Subject: small Stirling engine for schools and desks

Hello,

We sell science kits to schools and gifts to people who like machines. We'd like you to design a small Stirling engine that runs on the warmth of a mug of hot water. It comes assembled, drives nothing, and is there to show how a modest temperature difference becomes rotation. We expect to sell 30,000 a year.

It stands on an ordinary mug with a rim 70 to 80 mm across. To sit safely there it should be no more than 100 mm across, 120 mm high and 200 g. Its underside will meet steam at up to 100 °C. After a warm-up and a flick of the wheel it should run for at least 20 minutes on one mug of freshly boiled water. Nobody will oil it.

Pupils must be able to see what moves inside, not just the wheel. They will also handle it: a firm flick, or a sideways brush against the wheel, is about 2 N at the rim, and neither may damage the engine or knock the wheel out.

Dust will get into it over the years. A teacher with a small screwdriver should be able to lift out the wheel and clean the sliding parts, without breaking any airtight joint. It should look good on a desk.

We have a general light-engineering works with presses, lathes, mills, grinders and an assembly room. Our regular suppliers cover castings, forgings, plastics, rubber, foam, glass, wire, springs, bearings, magnets, heat treatment, plating, painting and engraving.

Regards,
Product manager

## Design

**What a mug of water can give**

The load is nothing but the engine's own friction, so I start with how little the air offers. Late in a 20-minute run the plates may differ by only 25 K. A chamber that fits on a mug holds about 45 cm³ of free air. If a displacer shifts 26 cm³ of that from plate to plate, the pressure swings by at most 26/45 × 25/310 = 4.7 %. Real air won't reach the plates' temperatures, so this is a ceiling.

The piston's own travel changes the pressure too, and towards the end of each stroke the wheel has to force it against that change, so I keep it well under the swing. A 20 mm bore with a 6 mm stroke sweeps 1.9 cm³, which is 4.2 % of the air, nearly the whole swing. A 14 mm bore sweeps 0.92 cm³, or 2.0 %. I take 14 mm. The best case is then π/4 × 4.7 kPa × 0.92 cm³ = 3.4 mJ a turn, a mean torque of 0.5 N mm. Friction decides everything that follows.

**Two cylinders side by side**

With piston and displacer on one axis, the displacer's rod would have to slide through the piston, which adds a close fit and its drag. I put the piston in its own cylinder, 16.5 mm off the chamber's centre, with a port down to the chamber. Both cranks have a 3 mm throw, set 90° apart with the displacer leading.

A flat rubber diaphragm would seal better than a piston, but 6 mm of travel on a 14 mm bore would stretch it hard. I buy a matched ground-glass piston and tube with 0.03 mm of play on the diameter. At 2 kPa, with 18.5 mm engaged, a centred piston leaks about 11 mm³ in half a turn at 200 rpm, 1 % of its sweep. It needs no oil, and the pupils see it work.

**The chamber**

Two stainless discs of 89 mm close the chamber. Stainless conducts poorly, but 10 W through the 0.8 mm hot plate costs only about 0.1 K, and steam doesn't corrode it. The wall between them is a clear ring. In aluminium it would short-circuit the heat; in polycarbonate, with 1.6 mm of wall and 14.7 mm of height, it passes about 0.3 W at 50 K. Polycarbonate also bears 100 °C. It is injection moulded with 0.5° of draft. A silicone channel grips each edge, its 1.2 mm floor squeezed by 0.2 mm, or 17 %.

Six M1.6 × 20 screws with thin nuts pull the plates together. They carry about 1.1 W of heat across at 50 K, more than the ring does, and I accept that. If the engine is held still while it warms from 20 to 80 °C, trapped air gains 60/293, or 0.2 bar. That puts about 100 N on a plate and 17 N on a tie, or 13 MPa in the thread on top of its preload.

The displacer is a 74 × 8 mm disc of closed-cell foam at 30 kg/m³, about 1 g, cut on a steel-rule die. It is bonded to a moulded hub on a 1.96 mm stainless rod, which runs in a 2 mm brass gland 9 mm long. The disc clears the ring by 1.9 mm and the seals' lips by 1.4 mm, which is the air's way round. As it hangs it stops 1.2 mm from each plate. Tilt in the gland takes about 0.17 mm of that at the edge.

**A shaft on two points**

The wheel and cranks weigh about 41 g. In plain bushes on a 2.5 mm shaft they would drag 0.2 × 0.40 N × 1.25 mm = 0.10 N mm, a fifth of the best-case torque. Small ball bearings usually come greased, which drags, and dust gets into them. So each end of the shaft is a hardened point rounded to R0.3 in a 60° hardened cup. It touches at a radius of 0.26 mm, and the drag falls to about 0.025 N mm. The right cup is pressed in and places the wheel. The left one is an M3.5 × 0.35 screw that sets 0.2 mm of end play from outside.

The cups sit in two 1.5 mm stainless brackets, 50 mm above the cold plate. Screws through the feet would leave holes to seal. Instead each foot has two half-sheared pegs that drop into the plate and are laser welded from below, which closes the holes. This is also why the cold plate is stainless.

**Wheel, cranks and rods**

A plain 33 g disc of 75 mm has an inertia of 2.3 × 10⁻⁵ kg m². With a round rim of 4.8 mm the rim alone weighs 27 g and gives 3.3 × 10⁻⁵, so I cast a spoked wheel in zinc. At 200 rpm it holds 7 mJ, against the 0.2 mJ that lifts the piston. It turns between the displacer's coupling and the glass, with 0.85 mm on each side.

A crankshaft bent from 2.5 mm wire can't have square sides at a 3 mm throw: an inside radius of one wire diameter already puts the centreline at 3.75 mm. I build it up from four stamped webs, two hardened crankpins, a middle shaft and two stubs. Tenons of 2.02 mm press into 2.0 mm holes up to shoulders, so the shoulders set every gap. The webs' broad ends balance part of the hanging weight.

The connecting rods are 1 mm stainless wire with an eye curled at each end, 31 mm apart. The piston's rod is pinned in an aluminium fork bonded inside the glass cup. The displacer's rod hangs on an M1.2 screw in a nickel-plated brass coupling, and that screw is what frees the drive for cleaning.

**Putting it together**

The brackets are welded to the cold plate first. Gland and cylinder seat are then bonded in, and the glass is bedded in silicone on a firm 0.5 mm washer; clamping could pull its bore out of round. The displacer rod drops through the gland, and the disc is bonded on from below against a gauge. Ring, seals, hot plate and ties close the chamber, which is leak-tested through the empty cylinder.

The crankshaft is pressed up in a fixture with its rods on, and trued on its points. The piston is bonded to its fork last, clear of all pressing. With the pivot screw backed off, each arm springs out about 1.5 mm to admit the shaft. The pivot screw is then set and locked with a thread locker that a screwdriver can break, and the fork screw goes in last.

**Against the request**

- Width: met without the holder, 89 mm now and 92.5 mm with the wider plates that an 80 mm mug needs.
- Height: met, 107.5 mm from the screw tips to the top of the wheel.
- Mass: met without the holder, about 165 g. The plates are 88 g and the wheel about 33 g. The holder's width and weight have to be worked out against 100 mm and 200 g.
- Mug rims of 70 to 80 mm: met up to about 76 mm, with 2 mm or more a side; missed in practice at 80 mm. The nuts' corners can reach in to 80.8 mm, which leaves an 80 mm rim 0.4 mm a side. Off centre, the engine stands on a nut and steam escapes. The ties must move out from an 84.5 to an 88 mm circle, on 92.5 mm plates: 88 − 3.7 = 84.3 mm inside the nuts leaves an 80 mm rim 2.1 mm a side. The engine then weighs about 172 g, and the seals' squeeze must be tested again.
- Steam at 100 °C: met for heat by polycarbonate (softens near 145 °C), silicone (200 °C) and a 120 °C epoxy. The foam bears 100 °C too, and hangs clear of the hot plate in cooler air. The tie screws are zinc-plated steel; they end outside the mug's rim, but escaping steam may rust their tips in time, so they must become stainless.
- Twenty minutes on one mug: to be tested.
- No oil: met; the joints run dry or with graphite.
- Moving parts visible: met, through the ring and the glass.
- 2 N at the rim: to be tested for the shaft, missed for the stand on the mug. I estimate that the points leave their cups at about 4 N sideways. The arms give before that, and the rim may touch the glass. At 2 N an arm gives about 0.4 mm and the end play 0.2 mm, out of 0.85 mm; the wheel's tilt has to be worked out and the gap set to suit. The press fits must also hold 2 N × 37.5 mm = 75 N mm. A steady sideways push at the top of the wheel tips the engine off a 70 mm mug: 2 N × 106 mm = 212 N mm against 1.7 N × 35 mm = 60 N mm. It needs a separate holder that ties it to the mug and widens the mug's foot; the width has to be worked out for a tall, light mug that is only part full, and it costs an extra part.
- Cleaning: partly met. With the fork screw out, the pivot screw backed off and the arms sprung apart, wheel, cranks, connecting rods and piston lift out together, and the chamber stays shut. The displacer's own rod stays in its gland and can only be wiped where it stands out. The pivot screw then needs fresh locker, which a screwdriver can't supply; a nylon patch must replace it. A question to the buyer: is wiping the rod enough, since cleaning it inside the gland means opening the chamber?
- 30,000 a year: not shown. Neither your works nor your regular suppliers list laser welding, so a welder has to be found, and the assembly time worked out.
- Looks: for you to judge on a first sample.

Three weak spots remain. Springing the arms takes them to an estimated 190 MPa, close to the 205 MPa minimum yield of annealed 304, and a corner of the slot may go over it; I want that tried on the first brackets, in quarter-hard 304 instead. A drop can throw the shaft out of its cups; a guard has to be worked out. And the webs balance only part of the weight, so a cold engine settles with its crankpins low and always needs its flick.

Still open, and not yet in the model below:

- Wider plates and tie circle: no release without them.
- Holder for engine and mug: no release without it.
- Displacer rod: no release without the buyer's answer.
- Stainless ties, harder brackets, patched pivot screw, the wheel's gap and shaft guard: no release without them.

design.py (build123d, millimetres) builds the pieces and their assembly, and ends with product, the parts list, where each made piece names the folder of its shop programs. Its other words: bodies: what moves as one, the first standing still; joins: how the copies of a body hold; joints: a tree, each at 0 in the pose drawn; holds_by: the pair that keeps a setting, or hand, or load; loops: pins that close a linkage; order: each copy with the way it comes from, and how far; show: about six seconds of the product at work; gas: the working gas of a hot-air engine; yearly: how many are made in a year; spec: the ratings, loads, sizes and flows of such a product.

FILE: design.py
"""Low-temperature Stirling engine. The crankshaft lies along x; the displacer works on the z axis."""
from math import acos, asin, atan2, cos, degrees, radians, sin, sqrt, tan

from build123d import *


# Air chamber; its underside rests on a mug rim of 70 to 80 mm
PLATE_D, HOT_T, COLD_T = 89, 0.8, 1
DECK = 20                                   # top of the cold plate
CHAMBER_H = 16.7                            # between the rims of the plates, as set by the ties
STEP_D, STEP_H = 76, 0.3                    # raised middle of the hot plate, which centres the seal
RING_D = 81.2
RING_WALL, RING_DRAFT = 1.6, 0.5
SEAL_BASE, SEAL_SQUEEZE = 1.2, 0.2          # channel section
SEAL_LIP, SEAL_H = 0.6, 2
TIES, TIE_CIRCLE, TIE_START = 6, 84.5, 30
TIE_D, TIE_L, TIE_HOLE = 1.6, 20, 1.8       # M1.6 x 0.35 with the ISO 7045 pan head, and an ISO 4035 thin nut
TIE_HEAD_D, TIE_HEAD_H, NUT_AF, NUT_H = 3.2, 1.3, 3.2, 1

# Displacer and its guide
DISPLACER_D, DISPLACER_T = 74, 8
HUB_D, HUB_DRAFT = 8, 0.5
HUB_SETTING = 1.6                           # the hub slides this far either way on its rod until it is bonded
SAG = 0.1                                   # the disc hangs this much lower on the play of its joints
GUIDE_BORE, GUIDE_PLAY = 2, 0.04            # the rod seals by its close fit
GLAND_D, GLAND_H = 4, 8
COLLAR_D, COLLAR_H = 5.2, 1.6

# Power cylinder
CYLINDER_X = 16.5
CYLINDER_D, CYLINDER_BORE, CYLINDER_L = 16.5, 14, 27.5
PISTON_L, PISTON_WALL = 24.5, 1
PISTON_PLAY, LEAD_IN = 0.03, 0.3
SEAT_D, SEAT_H, SEAT_ROUND = 18.4, 3.8, 0.6
SEAT_BORE = 16.7                            # room for silicone adhesive
SEAT_FOOT_D, SEAT_FOOT_H = 19.4, 0.6
SEAT_FLOOR, SPIGOT_D, PORT_D = 0.6, 13, 10
CUSHION_T = 0.5                             # firm washer on the seat's turned floor, which squares the glass

# Brackets: y across, height above the cold plate
SHAFT_H = 50
LEFT_REACH, RIGHT_REACH = 13.5, 15          # from a crank's middle to its bracket's outer face
BRACKET_T, BEND_R = 1.5, 1.5                # the arms keep the points in their cups against a 4 N knock on the rim
FOOT_W, FOOT_L, FOOT_ARC_R, TOE_R = 21, 8.2, 10, 0.8
EYE_D = 6.4
BACK_CROWN, BACK_TOP = (19.7, 23), 51       # outer edge of the arm
BELLY_CROWN, BELLY_TOP, BELLY_END = (8.5, 28), 47.5, 3.2
SLOT_BOTTOM, SLOT_TOP = 4.5, 32.2           # the slot starts one thickness above the bend
SLOT_INNER = (0, 11.7, 11.4)                # y at the bottom, at the crown and at the top
SLOT_OUTER = (10.3, 16.1, 14.5)
SLOT_R, SLOT_TOP_R = 1, 1.4
PEG_IN, PEG_PITCH, PEG_D = 5.6, 16, 2.2     # two half-sheared pegs a foot, which leave round marks on top
PEG_H, PEG_PLAY = 0.5, 0.05                 # they locate it in the cold plate and are plug-welded from below

# Crankshaft
THROW, PHASE = 3, 90
POSE = 198                                  # power crank, from +y toward +z
SHAFT_D, TENON_D = 2.5, 2                   # shafts and crankpins end in tenons; each web is pressed up to a shoulder
JOURNAL_D = 2.6                             # of a crankpin, between its webs
WEB_T, WEB_GAP, WEB_R, LOBE_R = 1.5, 2.5, 7.2, 3.6
SHOULDER_ANGLE, WEB_CORNER_R = 25, 0.8

# Point bearings: a fixed cup on the right locates the wheel, and a screwed one on the left sets the end play
CUP_D, CUP_FLANGE_D, CUP_FLANGE_T = 3.5, 5.5, 0.9
CUP_DEPTH, CUP_ANGLE, CUP_R = 1.9, 60, 0.2              # conical seat
POINT_ANGLE, POINT_R, END_PLAY = 45, 0.3, 0.2
PIVOT_PITCH, PIVOT_TRAVEL = 0.35, 0.5                   # M3.5 x 0.35, which can be set this far either way
PIVOT_SLOT = (0.6, 0.7)                                 # width and depth, in the screw's outer end

# Flywheel
WHEEL_X, WHEEL_D, RIM_D = 5, 75, 4.8
WINDOW_R, SPOKES, SPOKE_W, SPOKE_T = 31.6, 6, 3.2, 1.2
SPOKE_STRAIGHT, SPOKE_SWEEP, SPOKE_POSE = 14, 15, 8     # radial this far, then swept back by this angle at the rim
ROOT_R, TIP_R, WHEEL_DRAFT = 2.6, 2, 3
BOSS_D = 7                                  # on the far side
KNURL_D = 2.6                               # straight knurl on the middle shaft, inside the boss

# Connecting rods and their forks
WIRE_D, ROD_L = 1, 31
EYE_PLAY, EYE_GAP = 0.1, 0.1                # each eye closes to this gap from the shank
FORK_D, FORK_SLOT, FORK_TOP, FORK_THROAT, FORK_ROUND = 3.5, 1.2, 1.7, 2, 0.8
FORK_PIN_D, FORK_PIN_L = 1.2, 4             # ISO 2338 1.2 x 4 in the piston's fork
FORK_SCREW_L, FORK_SCREW_PITCH = 3, 0.25    # M1.2 hinge screw in the coupling: taking it out frees the crankshaft
FORK_SCREW_HEAD, FORK_SCREW_SLOT = (1.8, 0.7), 0.3
COUPLING_H, SOCKET_DEPTH = 6.5, 3           # under the screw
POST_H, POST_FOOT_T = 11.5, 1.5             # fork on the piston's floor, whose foot centres it in the cup

# Fits
TIGHT, TURNED_TIGHT = 0.02, 0.03            # interference of ground and of turned seats in reamed holes
GLUE_GAP, BREAK = 0.1, 0.2

# Worked out
CEILING = DECK - COLD_T
HOT_TOP = CEILING - CHAMBER_H
RING_H = CHAMBER_H - 2 * (SEAL_BASE - SEAL_SQUEEZE)
RING_TAPER = RING_H * tan(radians(RING_DRAFT))
SEAL_D = RING_D + 2 * SEAL_LIP
SEAL_BORE = RING_D - 2 * (RING_WALL + SEAL_LIP)
SHAFT_Z = DECK + SHAFT_H
BEND_H = BEND_R + BRACKET_T
CRANK_W = WEB_GAP + 2 * WEB_T
MIDDLE_L = CYLINDER_X - WEB_GAP
CUP_L = BRACKET_T + CUP_FLANGE_T
POINT_DEPTH = CUP_DEPTH - (POINT_R - CUP_R) * (1 / sin(radians(CUP_ANGLE / 2)) - 1) - END_PLAY / 2
SHORT_STUB_L = LEFT_REACH - WEB_GAP / 2 - CUP_L - PIVOT_TRAVEL + POINT_DEPTH
LONG_STUB_L = RIGHT_REACH - WEB_GAP / 2 - CUP_L + POINT_DEPTH
LEFT_X, RIGHT_X = -LEFT_REACH, CYLINDER_X + RIGHT_REACH
BOSS_L = WHEEL_X - CRANK_W / 2
SWEEP_MIDDLE = (HOT_TOP + STEP_H + CEILING) / 2 + SAG
DISPLACER_ROD_L = SHAFT_Z - ROD_L - COUPLING_H + SOCKET_DEPTH - SWEEP_MIDDLE + DISPLACER_T / 2 - HUB_SETTING
KNURL = (WEB_T + BREAK, WEB_T + BOSS_L + SPOKE_T / 2 - BREAK)      # from the middle shaft's left end
FORK_HOLE = FORK_PIN_D - TIGHT
FORK_SCREW_SEAT = FORK_D / 2 - FORK_SCREW_L
POST_FOOT_D = CYLINDER_BORE - 2 * (PISTON_WALL + GLUE_GAP)
BIG_EYE_R = (JOURNAL_D + EYE_PLAY + WIRE_D) / 2
SMALL_EYE_R = (FORK_PIN_D + EYE_PLAY + WIRE_D) / 2
SHANK_LEAN = degrees(asin((BIG_EYE_R + SMALL_EYE_R) / ROD_L))
CYLINDER_Z = DECK + SEAT_FLOOR + CUSHION_T
UP = (Align.CENTER, Align.CENTER, Align.MIN)
DOWN = (Align.CENTER, Align.CENTER, Align.MAX)


def polar(r, angle):
    return r * cos(radians(angle)), r * sin(radians(angle))


TIE_PLACES = [polar(TIE_CIRCLE / 2, TIE_START + 360 / TIES * i) for i in range(TIES)]
PEG_PLACES = [(x, side * PEG_PITCH / 2) for x in (LEFT_X + PEG_IN, RIGHT_X - PEG_IN) for side in (-1, 1)]


def turned(profile):
    """A half section of (r, z) corners, revolved about z."""
    with BuildPart() as body:
        with BuildSketch(Plane.XZ):
            Polygon(*profile, align=None)
        revolve(axis=Axis.Z)
    return body.part


def sleeve(outside, bore, length):
    with BuildPart() as body:
        with BuildSketch():
            Circle(outside / 2)
            Circle(bore / 2, mode=Mode.SUBTRACT)
        extrude(amount=length)
    return body.part


def pin(d, length, edge=BREAK):
    with BuildPart() as body:
        Cylinder(d / 2, length, align=UP)
        chamfer(body.edges().filter_by(GeomType.CIRCLE), edge)
    return body.part


def point_length(d, angle, r):
    return d / 2 / tan(radians(angle / 2)) - r * (1 / sin(radians(angle / 2)) - 1)


def point(d, angle, r):
    """A cone that stands on its tip, which is rounded to r, and widens to d."""
    length = point_length(d, angle, r)
    with BuildPart() as cone:
        with BuildSketch(Plane.XZ):
            with BuildLine():
                tip = CenterArc((0, r), r, -90, 90 - angle / 2)
                Polyline(tip @ 1, (d / 2, length), (0, length), tip @ 0)
            make_face()
        revolve(axis=Axis.Z)
    return cone.part


def make_hot_plate():
    top, foot = STEP_D / 2, STEP_D / 2 + STEP_H
    with BuildPart() as plate:
        add(turned([(0, STEP_H), (top, STEP_H), (foot, 0), (PLATE_D / 2, 0), (PLATE_D / 2, HOT_T),
                    (foot, HOT_T), (top, STEP_H + HOT_T), (0, STEP_H + HOT_T)]))
        with Locations(*TIE_PLACES):
            Hole(TIE_HOLE / 2)
    return plate.part


# (diameter, place) of the holes for gland, cylinder seat, ties and the brackets' pegs
COLD_PLATE_HOLES = [(GLAND_D + GLUE_GAP, (0, 0)), (SPIGOT_D, (CYLINDER_X, 0)),
                    *[(TIE_HOLE, at) for at in TIE_PLACES], *[(PEG_D + PEG_PLAY, at) for at in PEG_PLACES]]


def make_cold_plate():
    with BuildPart() as plate:
        Cylinder(PLATE_D / 2, COLD_T, align=UP)
        for d, at in COLD_PLATE_HOLES:
            with Locations(at):
                Hole(d / 2)
    return plate.part


def make_chamber_ring():
    low, high = (RING_D + RING_TAPER) / 2, (RING_D - RING_TAPER) / 2
    return turned([(low - RING_WALL, 0), (low, 0), (high, RING_H), (high - RING_WALL, RING_H)])


def make_chamber_seal():
    """A channel that grips one edge of the ring; its floor is squeezed by the ties."""
    with BuildPart() as seal:
        add(sleeve(SEAL_D, SEAL_BORE, SEAL_H))
        with Locations((0, 0, SEAL_BASE)):
            add(sleeve(RING_D, RING_D - 2 * RING_WALL, SEAL_H), mode=Mode.SUBTRACT)
    return seal.part


def make_tie_screw():
    with BuildPart() as screw:
        Cylinder(TIE_HEAD_D / 2, TIE_HEAD_H, align=UP)
        fillet(screw.edges().sort_by(Axis.Z)[-1], 0.6 * TIE_HEAD_H)
        Cylinder(TIE_D / 2, TIE_L, align=DOWN)
        chamfer(screw.edges().sort_by(Axis.Z)[0], BREAK)
        with BuildSketch(Plane.XY.offset(TIE_HEAD_H)):
            Rectangle(TIE_D, TIE_D / 4)
            Rectangle(TIE_D / 4, TIE_D)
        extrude(amount=-0.7 * TIE_HEAD_H, mode=Mode.SUBTRACT)
    return screw.part


def make_nut():
    with BuildPart() as nut:
        with BuildSketch():
            RegularPolygon(NUT_AF / 2, 6, major_radius=False)
        extrude(amount=NUT_H)
        Hole(TIE_D / 2)
    return nut.part


def make_displacer():
    return sleeve(DISPLACER_D, HUB_D, DISPLACER_T)


def make_displacer_hub():
    with BuildPart() as hub:
        with BuildSketch():
            Circle((HUB_D - GLUE_GAP) / 2)
        extrude(amount=DISPLACER_T, taper=HUB_DRAFT)
        Hole(GUIDE_BORE / 2)
    return hub.part


def make_displacer_rod():
    return pin(GUIDE_BORE - GUIDE_PLAY, DISPLACER_ROD_L)


def make_gland():
    with BuildPart() as gland:
        Cylinder((GLAND_D + TURNED_TIGHT) / 2, COLD_T + GLAND_H, align=UP)
        Hole(GUIDE_BORE / 2)
        chamfer(gland.edges().group_by(Axis.Z)[-1] + gland.edges().group_by(Axis.Z)[0].sort_by(SortBy.RADIUS)[-1:], BREAK)
    return gland.part


def make_gland_collar():
    with BuildPart() as collar:
        Cylinder(COLLAR_D / 2, COLLAR_H, align=UP)
        chamfer(collar.edges().sort_by(Axis.Z)[-1], BREAK)
        Hole(GLAND_D / 2)
    return collar.part


def make_cylinder_seat():
    spigot, foot, wall = (SPIGOT_D - GLUE_GAP) / 2, SEAT_FOOT_D / 2, SEAT_D / 2
    with BuildPart() as seat:
        add(turned([(PORT_D / 2, -COLD_T), (spigot, -COLD_T), (spigot, 0), (foot, 0), (foot, SEAT_FOOT_H),
                    (wall, SEAT_FOOT_H + foot - wall), (wall, SEAT_H),
                    (SEAT_BORE / 2, SEAT_H), (SEAT_BORE / 2, SEAT_FLOOR), (PORT_D / 2, SEAT_FLOOR)]))
        fillet(seat.edges().group_by(Axis.Z)[-1].sort_by(SortBy.RADIUS)[-1], SEAT_ROUND)
    return seat.part


def make_cylinder_seal():
    return sleeve(CYLINDER_D, PORT_D, CUSHION_T)


def make_cylinder():
    with BuildPart() as cylinder:
        add(sleeve(CYLINDER_D, CYLINDER_BORE, CYLINDER_L))
        chamfer(cylinder.edges().group_by(Axis.Z)[-1].sort_by(SortBy.RADIUS)[0], LEAD_IN)
    return cylinder.part


def make_piston():
    with BuildPart() as piston:
        Cylinder((CYLINDER_BORE - PISTON_PLAY) / 2, PISTON_L, align=UP)
        chamfer(piston.edges().sort_by(Axis.Z)[0], LEAD_IN)
        with Locations((0, 0, PISTON_WALL)):
            Cylinder(CYLINDER_BORE / 2 - PISTON_WALL, PISTON_L, align=UP, mode=Mode.SUBTRACT)
    return piston.part


def fork(height, hole):
    """A round fork that stands on z = 0, with its pin along x at this height."""
    with BuildPart() as body:
        Cylinder(FORK_D / 2, height + FORK_TOP, align=UP)
        fillet(body.edges().sort_by(Axis.Z)[-1], FORK_ROUND)
        with Locations((0, 0, height - FORK_THROAT)):
            Box(FORK_SLOT, FORK_D, FORK_THROAT + FORK_TOP, align=UP, mode=Mode.SUBTRACT)
        with Locations(Plane.YZ * Pos(0, height)):
            Hole(hole / 2)
    return body.part


def make_rod_coupling():
    """The cheek toward the wheel is tapped; the other has a clearance hole and a pocket for the screw's head."""
    r = GUIDE_BORE / 2
    with BuildPart() as coupling:
        add(fork(COUPLING_H, FORK_PIN_D))
        add(turned([(0, 0), (r, 0), (r, SOCKET_DEPTH), (0, SOCKET_DEPTH + r / tan(radians(59)))]), mode=Mode.SUBTRACT)
        for d, x in ((FORK_PIN_D + EYE_PLAY, 0), (FORK_SCREW_HEAD[0] + EYE_PLAY, FORK_SCREW_SEAT)):
            with Locations(Plane.YZ * Pos(0, COUPLING_H, x)):
                Cylinder(d / 2, FORK_D, align=DOWN, mode=Mode.SUBTRACT)
    return coupling.part


def make_piston_fork():
    """The pin slips through the first cheek and is tight only in the second, so pressing it in can't close the slot."""
    with BuildPart() as post:
        add(fork(POST_H, FORK_HOLE))
        add(pin(POST_FOOT_D, POST_FOOT_T))
        with Locations(Plane.YZ * Pos(0, POST_H)):      # clearance hole
            Cylinder((FORK_PIN_D + EYE_PLAY) / 2, FORK_D, align=DOWN, mode=Mode.SUBTRACT)
    return post.part


def make_fork_pin():
    return pin(FORK_PIN_D, FORK_PIN_L, FORK_PIN_D / 10)


def make_fork_screw():
    head_d, head_h = FORK_SCREW_HEAD
    with BuildPart() as screw:
        Cylinder(head_d / 2, head_h, align=UP)
        fillet(screw.edges().sort_by(Axis.Z)[-1], head_h / 3)
        with Locations((0, 0, head_h)):
            Box(head_d, FORK_SCREW_SLOT, head_h, mode=Mode.SUBTRACT)
        Cylinder(FORK_PIN_D / 2, FORK_SCREW_L, align=DOWN)
        chamfer(screw.edges().sort_by(Axis.Z)[0], FORK_PIN_D / 10)
    return screw.part


def eye_wrap(r):
    """An eye runs on past the line of thrust until it all but meets the shank, so it bears in push as in pull."""
    return 360 - degrees(acos((r - WIRE_D / 2 - EYE_GAP) / (r + WIRE_D / 2)))


def make_connecting_rod():
    """Small eye at the origin, big eye at y = ROD_L; they curl to opposite sides of the shank."""
    with BuildPart() as rod:
        with BuildLine() as path:
            shank = Line(polar(SMALL_EYE_R, SHANK_LEAN), Vector(0, ROD_L) - polar(BIG_EYE_R, SHANK_LEAN))
            JernArc(shank @ 0, -(shank % 0), SMALL_EYE_R, -eye_wrap(SMALL_EYE_R))
            JernArc(shank @ 1, shank % 1, BIG_EYE_R, -eye_wrap(BIG_EYE_R))
        wire = path.wire()
        with BuildSketch(Plane(wire @ 0, z_dir=wire % 0)):
            Circle(WIRE_D / 2)
        sweep(path=wire)
    return rod.part


def bracket_arm():
    """The upright part of a bracket, above its bend."""
    middle = (SLOT_BOTTOM + SLOT_TOP) / 2
    with BuildSketch() as slot:
        with BuildLine():
            inner, outer = [ThreePointArc((low, SLOT_BOTTOM), (crown, height), (high, SLOT_TOP))
                            for (low, crown, high), height in ((SLOT_INNER, BELLY_CROWN[1]), (SLOT_OUTER, BACK_CROWN[1]))]
            Line(inner @ 0, outer @ 0)
            Line(inner @ 1, outer @ 1)
        make_face()
        fillet([v for v in slot.vertices() if v.Y > middle], SLOT_TOP_R)
        fillet(slot.vertices().group_by(Axis.Y)[0], SLOT_R)
    with BuildSketch() as arm:
        with BuildLine():
            back = ThreePointArc((FOOT_W / 2, BEND_H), BACK_CROWN, (0, BACK_TOP))
            belly = ThreePointArc((-FOOT_W / 2, BELLY_END), BELLY_CROWN, (0, BELLY_TOP))
            Line(back @ 1, belly @ 1)
            Polyline(belly @ 0, (-FOOT_W / 2, BEND_H), back @ 0)
        make_face()
        with Locations((0, SHAFT_H)):
            Circle(EYE_D / 2)
        fillet([v for v in arm.vertices() if v.X > 0 and v.Y > SLOT_TOP], SLOT_R)
        add(slot.sketch, mode=Mode.SUBTRACT)
    return arm.sketch


def bracket_foot():
    """The flat part of the foot, hollowed to clear the cylinder seat; the arm's outer face is x = 0."""
    with BuildSketch() as foot:
        with Locations((-BEND_H, 0)):
            Rectangle(FOOT_L - BEND_H, FOOT_W, align=(Align.MAX, Align.CENTER))
        with Locations((-RIGHT_REACH, 0)):
            Circle(FOOT_ARC_R, mode=Mode.SUBTRACT)
        fillet(foot.vertices().group_by(Axis.X)[0], TOE_R)
    return foot.sketch


def make_right_bracket():
    arm, foot = bracket_arm(), bracket_foot()
    with BuildPart() as bracket:
        with BuildSketch(Plane.YZ):
            add(arm)
            with Locations((0, SHAFT_H)):
                Circle(CUP_D / 2, mode=Mode.SUBTRACT)
        extrude(amount=-BRACKET_T)
        chamfer(bracket.faces().sort_by(Axis.X)[0].inner_wires().sort_by(Axis.Z)[-1].edges(), BREAK)
        with BuildSketch(Plane.XZ):
            with Locations((-BEND_H, BEND_H)):
                Circle(BEND_H)
                Circle(BEND_R, mode=Mode.SUBTRACT)
                Rectangle(BEND_H, BEND_H, align=(Align.MIN, Align.MAX), mode=Mode.INTERSECT)
        extrude(amount=FOOT_W / 2, both=True)
        extrude(foot, BRACKET_T, dir=(0, 0, 1))
        with Locations((-PEG_IN, -PEG_PITCH / 2), (-PEG_IN, PEG_PITCH / 2)):
            Cylinder(PEG_D / 2, PEG_H, align=DOWN)
            with Locations((0, 0, BRACKET_T)):
                Cylinder(PEG_D / 2, PEG_H, align=DOWN, mode=Mode.SUBTRACT)
    return bracket.part


def make_left_bracket():
    """Its eye is tapped for the pivot screw, where the right one's is reamed."""
    return mirror(make_right_bracket(), Plane.YZ)


def cup_outline(d, travel=0):
    """From the shank's end to the flange's face; the bracket's outer face is z = 0."""
    shank, flange, back, face = d / 2, CUP_FLANGE_D / 2, BRACKET_T + travel, CUP_L + travel
    return [(0, -travel), (shank - BREAK, -travel), (shank, BREAK - travel), (shank, back), (flange, back),
            (flange, face - BREAK), (flange - BREAK, face), (0, face)]


def cup(d, travel=0):
    seat = point(CUP_FLANGE_D, CUP_ANGLE, CUP_R)
    with BuildPart() as body:
        add(turned(cup_outline(d, travel)))
        with Locations((0, 0, CUP_L + travel - CUP_DEPTH)):
            add(seat, mode=Mode.SUBTRACT)
    return body.part


def make_pivot_cup():
    return cup(CUP_D + TIGHT)


def make_pivot_screw():
    with BuildPart() as screw:
        add(cup(CUP_D, PIVOT_TRAVEL))
        with Locations((0, 0, -PIVOT_TRAVEL)):
            Box(CUP_D, *PIVOT_SLOT, align=UP, mode=Mode.SUBTRACT)
    return screw.part


def stub(length):
    """From the web's inner face to the point."""
    tip = point(SHAFT_D, POINT_ANGLE, POINT_R)
    with BuildPart() as body:
        add(pin(TENON_D + TIGHT, 2 * WEB_T))
        with Locations((0, 0, WEB_T)):
            Cylinder(SHAFT_D / 2, length - WEB_T - point_length(SHAFT_D, POINT_ANGLE, POINT_R), align=UP)
        with Locations(Pos(0, 0, length) * Rot(180, 0, 0)):
            add(tip)
    return body.part


def make_short_stub():
    return stub(SHORT_STUB_L)


def make_long_stub():
    return stub(LONG_STUB_L)


def tenoned(d, length):
    """A shaft with a tenon for a web at each end."""
    with BuildPart() as body:
        add(pin(TENON_D + TIGHT, length))
        with Locations((0, 0, WEB_T)):
            Cylinder(d / 2, length - 2 * WEB_T, align=UP)
    return body.part

def make_middle_shaft():
    with BuildPart() as shaft:
        add(tenoned(SHAFT_D + TIGHT, MIDDLE_L))
        with Locations((0, 0, KNURL[0])):
            Cylinder(KNURL_D / 2, KNURL[1] - KNURL[0], align=UP)
    return shaft.part


def make_crankpin():
    return tenoned(JOURNAL_D, CRANK_W)


def web_outline():
    """The crankpin's lobe lies toward +x, the counterweight toward -x."""
    slant = WEB_R * tan(radians(SHOULDER_ANGLE))
    with BuildSketch() as web:
        Polygon((0, -LOBE_R), (0, LOBE_R), (-slant, LOBE_R + WEB_R), (-2 * WEB_R, 0), (-slant, -LOBE_R - WEB_R), align=None)
        Circle(WEB_R, mode=Mode.INTERSECT)
        Rectangle(WEB_R - LOBE_R, 2 * LOBE_R, align=(Align.MIN, Align.CENTER))
        with Locations((WEB_R - LOBE_R, 0)):
            Circle(LOBE_R)
        fillet([v for v in web.vertices() if v.X < LOBE_R / 2 and abs(v.Y) > LOBE_R / 2], WEB_CORNER_R)
    return web.sketch


def make_crank_web():
    outline = web_outline()
    with BuildPart() as web:
        extrude(outline, WEB_T, dir=(0, 0, 1))
        with Locations((0, 0), (THROW, 0)):
            Hole(TENON_D / 2)
    return web.part


def wheel_window():
    """The opening between two spokes."""
    with BuildSketch() as spoke:
        with BuildLine():
            root = Line((0, 0), (SPOKE_STRAIGHT, 0))
            TangentArc(root @ 1, polar(WINDOW_R + SPOKE_W / 2, -SPOKE_SWEEP), tangent=root % 1)
            offset(amount=SPOKE_W / 2)
        make_face()
    with BuildSketch() as openings:
        Circle(WINDOW_R)
        with PolarLocations(0, SPOKES):
            add(spoke.sketch, mode=Mode.SUBTRACT)
    with BuildSketch() as window:
        add(openings.faces().sort_by(Axis.Y)[-1])
        fillet(window.vertices().sort_by_distance((0, 0, 0))[0], ROOT_R)
        fillet(window.vertices().sort_by_distance((0, 0, 0))[-2:], TIP_R)
    return window.sketch


def wheel_casting():
    """Parted in the middle plane of rim and spokes."""
    rim_r = (WHEEL_D - RIM_D) / 2
    half = extrude(wheel_window(), SPOKE_T, dir=(0, 0, 1), taper=-WHEEL_DRAFT)
    window = half + mirror(half, Plane.XY)
    with BuildPart() as wheel:
        Cylinder(rim_r, SPOKE_T)
        with PolarLocations(0, SPOKES):
            add(window, mode=Mode.SUBTRACT)
        Torus(rim_r, RIM_D / 2)
        with BuildSketch():
            Circle(BOSS_D / 2)
        extrude(amount=-BOSS_L, taper=WHEEL_DRAFT)
    return wheel.part


def make_flywheel():
    casting = wheel_casting()
    with BuildPart() as wheel:
        add(casting)
        Hole(SHAFT_D / 2)
    return wheel.part


def on_shaft(x, angle=0):
    """A piece's z along the crankshaft, and its x at this angle from +y toward +z."""
    return Pos(x, 0, SHAFT_Z) * Plane.YZ.location * Rot(0, 0, angle)


def linkage(x, angle):
    """Centres of a crankpin and of the fork pin under it, and the place of the rod between them."""
    y, rise = polar(THROW, angle)
    drop = sqrt(ROD_L ** 2 - y ** 2)
    low = SHAFT_Z + rise - drop
    return (x, y, SHAFT_Z + rise), (x, 0, low), Pos(x, 0, low) * Plane.YZ.location * Rot(0, 0, -degrees(atan2(y, drop)))


POWER_PIN, PISTON_PIN, POWER_ROD = linkage(CYLINDER_X, POSE)
LEAD_PIN, COUPLING_PIN, LEAD_ROD = linkage(0, POSE + PHASE)
PISTON_Z = PISTON_PIN[2] - POST_H - PISTON_WALL
COUPLING_Z = COUPLING_PIN[2] - COUPLING_H
DISPLACER_ROD_Z = COUPLING_Z + SOCKET_DEPTH - DISPLACER_ROD_L
DISPLACER_Z = DISPLACER_ROD_Z - HUB_SETTING
CRANKS = ((0, POSE + PHASE), (CYLINDER_X, POSE))

if __name__ == "__main__":
    seal, screw, nut, flip = make_chamber_seal(), make_tie_screw(), make_nut(), Rot(180, 0, 0)
    web, crankpin, rod = make_crank_web(), make_crankpin(), make_connecting_rod()
    assembly = Compound(children=[
        Pos(0, 0, HOT_TOP - HOT_T) * make_hot_plate(),  # Hot plate-1
        Pos(0, 0, CEILING) * make_cold_plate(),  # Cold plate-1
        Pos(0, 0, HOT_TOP + SEAL_BASE - SEAL_SQUEEZE) * make_chamber_ring(),  # Chamber ring-1
        Pos(0, 0, HOT_TOP) * seal,  # Chamber seal-1
        Pos(0, 0, CEILING) * flip * seal,  # Chamber seal-2
        *[Pos(x, y, DECK) * screw for x, y in TIE_PLACES],  # Tie screw
        *[Pos(x, y, HOT_TOP - HOT_T - NUT_H) * Rot(0, 0, TIE_START + 90) * nut for x, y in TIE_PLACES],  # Nut
        Pos(LEFT_X, 0, DECK) * make_left_bracket(),  # Left bracket-1
        Pos(RIGHT_X, 0, DECK) * make_right_bracket(),  # Right bracket-1
        on_shaft(LEFT_X) * make_pivot_screw(),  # Pivot screw-1
        on_shaft(RIGHT_X) * flip * make_pivot_cup(),  # Pivot cup-1
        Pos(0, 0, CEILING) * make_gland(),  # Gland-1
        Pos(0, 0, DECK) * make_gland_collar(),  # Gland collar-1
        Pos(CYLINDER_X, 0, DECK) * make_cylinder_seat(),  # Cylinder seat-1
        Pos(CYLINDER_X, 0, DECK + SEAT_FLOOR) * make_cylinder_seal(),  # Cylinder seal-1
        Pos(CYLINDER_X, 0, CYLINDER_Z) * make_cylinder(),  # Cylinder-1
        Pos(0, 0, DISPLACER_Z) * make_displacer(),  # Displacer-1
        Pos(0, 0, DISPLACER_Z) * make_displacer_hub(),  # Displacer hub-1
        Pos(0, 0, DISPLACER_ROD_Z) * make_displacer_rod(),  # Displacer rod-1
        Pos(0, 0, COUPLING_Z) * make_rod_coupling(),  # Rod coupling-1
        Pos(CYLINDER_X, 0, PISTON_Z) * make_piston(),  # Piston-1
        Pos(CYLINDER_X, 0, PISTON_Z + PISTON_WALL) * make_piston_fork(),  # Piston fork-1
        Pos(COUPLING_PIN) * Plane.YZ.location * Pos(0, 0, FORK_SCREW_SEAT) * flip * make_fork_screw(),  # Fork screw-1
        Pos(PISTON_PIN) * Plane.YZ.location * Pos(0, 0, -FORK_PIN_L / 2) * make_fork_pin(),  # Fork pin-1
        *[place * rod for place in (LEAD_ROD, POWER_ROD)],  # Connecting rod
        on_shaft(WHEEL_X, SPOKE_POSE) * make_flywheel(),  # Flywheel-1
        on_shaft(WEB_GAP / 2) * make_middle_shaft(),  # Middle shaft-1
        *[on_shaft(x + side, angle) * web for x, angle in CRANKS for side in (-CRANK_W / 2, WEB_GAP / 2)],  # Crank web
        *[on_shaft(x - CRANK_W / 2, angle) * Pos(THROW, 0, 0) * crankpin for x, angle in CRANKS],  # Crankpin
        on_shaft(-WEB_GAP / 2) * flip * make_short_stub(),  # Short stub-1
        on_shaft(CYLINDER_X + WEB_GAP / 2) * make_long_stub(),  # Long stub-1
    ])


def made(folder, material, finish):
    return {"folder": folder, "material": material, "finish": finish}


def thread(d, pitch, length):
    return [{"male": True, "d": d, "pitch": pitch, "from": [0, 0, 0], "to": [0, 0, -length]}]


def copies(name, count):
    return [f"{name}-{n + 1}" for n in range(count)]


def put(*names, way=None, travel=20):
    return {"put": list(names), "from": way, "travel": travel} if way else {"put": list(names)}


ABOVE, BELOW, RIGHT, LEFT = [0, 0, 1], [0, 0, -1], [1, 0, 0], [-1, 0, 0]
STAINLESS = "stainless steel 304"

product = {
    "name": "Low-temperature Stirling engine",
    "yearly": 30000,
    "pieces": {
        "Hot plate": made("hot_plate", STAINLESS, "stainless steel"),
        "Cold plate": made("cold_plate", STAINLESS, "chrome"),      # polished to a mirror, not plated
        "Chamber ring": made("chamber_ring", "PC", "clear"),
        "Chamber seal": made("chamber_seal", "silicone", "white rubber"),
        "Left bracket": made("left_bracket", STAINLESS, "stainless steel")
        | {"threads": [{"male": False, "d": CUP_D, "pitch": PIVOT_PITCH, "from": [0, 0, SHAFT_H], "to": [BRACKET_T, 0, SHAFT_H]}]},
        "Right bracket": made("right_bracket", STAINLESS, "stainless steel"),
        "Pivot cup": made("pivot_cup", "stainless steel 420", "stainless steel"),
        "Pivot screw": made("pivot_screw", "stainless steel 420", "stainless steel")
        | {"threads": [{"male": True, "d": CUP_D, "pitch": PIVOT_PITCH, "from": [0, 0, -PIVOT_TRAVEL], "to": [0, 0, BRACKET_T]}]},
        "Gland": made("gland", "brass C360", "brass"),
        "Gland collar": made("gland_collar", "aluminium 6061-T6", "aluminium"),
        "Cylinder seat": made("cylinder_seat", "aluminium 6061-T6", "aluminium"),
        "Cylinder seal": made("cylinder_seal", "rubber EPDM", "black rubber"),
        "Displacer": made("displacer", "foam", "#2c3040 foam"),      # closed-cell foam of 30 kg/m3 that bears 100 C
        "Displacer hub": made("displacer_hub", "PC", "black plastic"),
        "Displacer rod": made("displacer_rod", "stainless steel 303", "stainless steel"),
        "Rod coupling": made("rod_coupling", "brass C360", "nickel"),
        "Piston fork": made("piston_fork", "aluminium 6061-T6", "aluminium"),
        "Connecting rod": made("connecting_rod", STAINLESS, "stainless steel"),
        "Flywheel": made("flywheel", "zinc", "#d9ab7c metallic paint"),
        "Middle shaft": made("middle_shaft", STAINLESS, "stainless steel"),
        "Crank web": made("crank_web", "steel DC01", "nickel"),
        "Crankpin": made("crankpin", "stainless steel 420", "stainless steel"),
        "Short stub": made("short_stub", "stainless steel 420", "stainless steel"),
        "Long stub": made("long_stub", "stainless steel 420", "stainless steel"),
        "Cylinder": {"bought": "precision-bore borosilicate glass tube 16.5 x 14 x 27.5", "material": "glass", "finish": "clear", "grams": 3.7},
        "Piston": {"bought": "ground glass piston cup 14 x 24.5, matched to its tube", "material": "glass", "finish": "frosted white", "grams": 2.5},
        # Yellow passivated zinc; the nuts go on with thread locker
        "Tie screw": {"bought": "cross-recessed pan head machine screw M1.6 x 20", "material": "steel", "finish": "#a89a58 zinc", "grams": 0.35,
                      "threads": thread(TIE_D, 0.35, TIE_L)},
        "Nut": {"bought": "ISO4035 M1.6", "material": "stainless steel", "finish": "stainless steel"},
        "Fork pin": {"bought": "ISO2338 1.2x4"},
        # With a nylon patch on its tip
        "Fork screw": {"bought": "spectacle screw M1.2 x 3, head 1.8, slotted, stainless", "material": STAINLESS, "finish": "stainless steel",
                       "grams": 0.03, "threads": thread(FORK_PIN_D, FORK_SCREW_PITCH, FORK_SCREW_L)},
    },
    "bodies": {
        "frame": ["Hot plate-1", "Cold plate-1"],
        "crank": ["Flywheel-1", "Middle shaft-1", *copies("Crank web", 4), *copies("Crankpin", 2), "Short stub-1", "Long stub-1"],
        "displacer link": ["Connecting rod-1"],
        "piston link": ["Connecting rod-2"],
        "displacer": ["Displacer-1", "Displacer hub-1", "Displacer rod-1", "Rod coupling-1", "Fork screw-1"],
        "piston": ["Piston-1", "Piston fork-1", "Fork pin-1"],
    },
    "joins": [
        # Laser plug welds from below, which close the pegs' holes airtight and stay under the plate's face
        ["Left bracket-1", "Cold plate-1", "weld"], ["Right bracket-1", "Cold plate-1", "weld"],
        ["Pivot cup-1", "Right bracket-1", "press"], ["Gland collar-1", "Gland-1", "press"], ["Fork pin-1", "Piston fork-1", "press"],
        # Low-strength thread locker, which a screwdriver breaks
        ["Pivot screw-1", "Left bracket-1", "glue"],
        # Epoxy that bears 120 C
        ["Gland-1", "Cold plate-1", "glue"], ["Gland collar-1", "Cold plate-1", "glue"], ["Cylinder seat-1", "Cold plate-1", "glue"],
        ["Displacer hub-1", "Displacer-1", "glue"], ["Displacer rod-1", "Displacer hub-1", "glue"], ["Rod coupling-1", "Displacer rod-1", "glue"],
        # Silicone adhesive seals the cylinder in its socket; the bond of the piston's fork is cured by UV light through the glass
        ["Cylinder-1", "Cylinder seat-1", "glue"], ["Piston fork-1", "Piston-1", "glue"],
        *[["Middle shaft-1", hub, "press"] for hub in ("Flywheel-1", "Crank web-2", "Crank web-3")],
        *[[f"Crankpin-{n // 2 + 1}", f"Crank web-{n + 1}", "press"] for n in range(4)],
        ["Short stub-1", "Crank web-1", "press"], ["Long stub-1", "Crank web-4", "press"],
    ],
    "joints": [
        # Two rounded points in hardened cups, run with graphite; the air turns it, and when cold it settles with the crankpins low
        {"name": "fly", "type": "hinge", "on": "frame", "moves": "crank", "at": [WHEEL_X, 0, SHAFT_Z], "axis": RIGHT, "holds_by": "load"},
        # The wire eyes can also slide along their crankpins between the webs
        {"name": "displacer big end", "type": "hinge", "on": "crank", "moves": "displacer link", "at": LEAD_PIN, "axis": RIGHT},
        {"name": "piston big end", "type": "hinge", "on": "crank", "moves": "piston link", "at": POWER_PIN, "axis": RIGHT},
        # The cranks alone limit both strokes, to twice the throw
        {"name": "displacer stroke", "type": "slide", "on": "frame", "moves": "displacer", "at": [0, 0, DECK + GLAND_H / 2], "axis": ABOVE},
        {"name": "piston stroke", "type": "slide", "on": "frame", "moves": "piston", "at": PISTON_PIN, "axis": ABOVE},
    ],
    "loops": [
        {"between": ["displacer link", "displacer"], "at": COUPLING_PIN, "axis": RIGHT},
        {"between": ["piston link", "piston"], "at": PISTON_PIN, "axis": RIGHT},
    ],
    "gas": {"crank": "fly", "turns": 1, "seed": [CYLINDER_X, 0, DECK],
            "box": [[-PLATE_D / 2, -PLATE_D / 2, 0], [PLATE_D / 2, PLATE_D / 2, CYLINDER_Z + CYLINDER_L]],
            "hot_from": [0, 0, HOT_TOP + (STEP_H + CHAMBER_H) / 2], "hot_way": BELOW},
    "order": [
        put("Cold plate-1"),
        {"group": "right bearing", "steps": [put("Right bracket-1"), put("Pivot cup-1", way=LEFT)]},
        # A jig holds the arms upright while their pegs are welded
        put("@right bearing", way=ABOVE), put("Left bracket-1", way=ABOVE),
        put("Pivot screw-1", way=RIGHT, travel=5),
        {"group": "guide", "steps": [put("Gland-1"), put("Gland collar-1", way=BELOW)]},
        put("@guide", way=ABOVE),
        put("Cylinder seat-1", way=ABOVE),
        put("Cylinder seal-1", way=ABOVE),
        put("Cylinder-1", way=ABOVE),
        {"group": "lifter", "steps": [put("Rod coupling-1"), put("Displacer rod-1", way=BELOW)]},
        put("@lifter", way=ABOVE, travel=30),
        {"group": "disc", "steps": [put("Displacer hub-1"), put("Displacer-1", way=BELOW)]},
        # Bonded against a gauge under the cold plate, while the coupling hangs at top dead centre from a gauge in the cups
        put("@disc", way=BELOW, travel=40),
        {"group": "wall", "steps": [put("Chamber ring-1"), put("Chamber seal-1", way=BELOW), put("Chamber seal-2", way=ABOVE)]},
        put("@wall", way=BELOW, travel=30),
        put("Hot plate-1", way=BELOW),
        # Drawn up crosswise to a height gauge, at about 0.015 N m; then the chamber is leak-tested through the empty cylinder
        put(*copies("Tie screw", TIES), way=ABOVE, travel=25),
        put(*copies("Nut", TIES), way=BELOW),
        {"group": "left end", "steps": [put("Short stub-1"), put("Crank web-1", way=RIGHT)]},
        {"group": "right end", "steps": [put("Long stub-1"), put("Crank web-4", way=LEFT)]},
        {"group": "left throw", "steps": [put("Crank web-2"), put("Crankpin-1", way=LEFT)]},
        {"group": "right throw", "steps": [put("Crank web-3"), put("Crankpin-2", way=RIGHT)]},
        # The fork's reamed cheek lies on the anvil while the pin is pressed in
        {"group": "plunger", "steps": [put("Piston fork-1"), put("Connecting rod-2", way=ABOVE), put("Fork pin-1", way=LEFT)]},
        # Pressed up to the shoulders in a fixture that sets the cranks square and the stubs in line, then trued on its points;
        # the piston leaves its own cylinder only now, and goes on last
        {"group": "drive", "steps": [
            put("Middle shaft-1"), put("Flywheel-1", way=LEFT),
            put("@left throw", way=LEFT), put("@right throw", way=RIGHT),
            put("Connecting rod-1", way=LEFT), put("@plunger", way=RIGHT),
            put("@left end", way=LEFT), put("@right end", way=RIGHT),
            put("Piston-1", way=BELOW, travel=30)]},
        # With the pivot screw backed off, each arm is sprung out 1.5 mm (8 N) to let the points in.
        # The screw then sets the end play on the closed chamber, and is locked
        put("@drive", way=ABOVE, travel=40),
        put("Fork screw-1", way=LEFT, travel=5),
    ],
    "show": [{"move": {"fly": 360}, "seconds": 2}, {"move": {"fly": 2160}, "seconds": 4, "steady": True}],
    "spec": {
        "size": [PLATE_D, PLATE_D, SHAFT_Z + WHEEL_D / 2], "grams": 149,
        "hot": {"Hot plate-1": 100},      # no heater: the steam of a mug warms it
        "work": [{"drive": "fly", "by": "finger", "out": out, "travel": 2 * THROW} for out in ("piston stroke", "displacer stroke")],
        # A firm flick on the rim, a sideways brush against it, and the air as it first warms
        "loads": [{"on": "Flywheel-1", "newtons": 2, "way": way, "at": [WHEEL_X, 0, SHAFT_Z + WHEEL_D / 2]} for way in ([0, -1, 0], RIGHT)]
        + [{"in": "Chamber ring-1", "bar": 0.2}],
    },
}
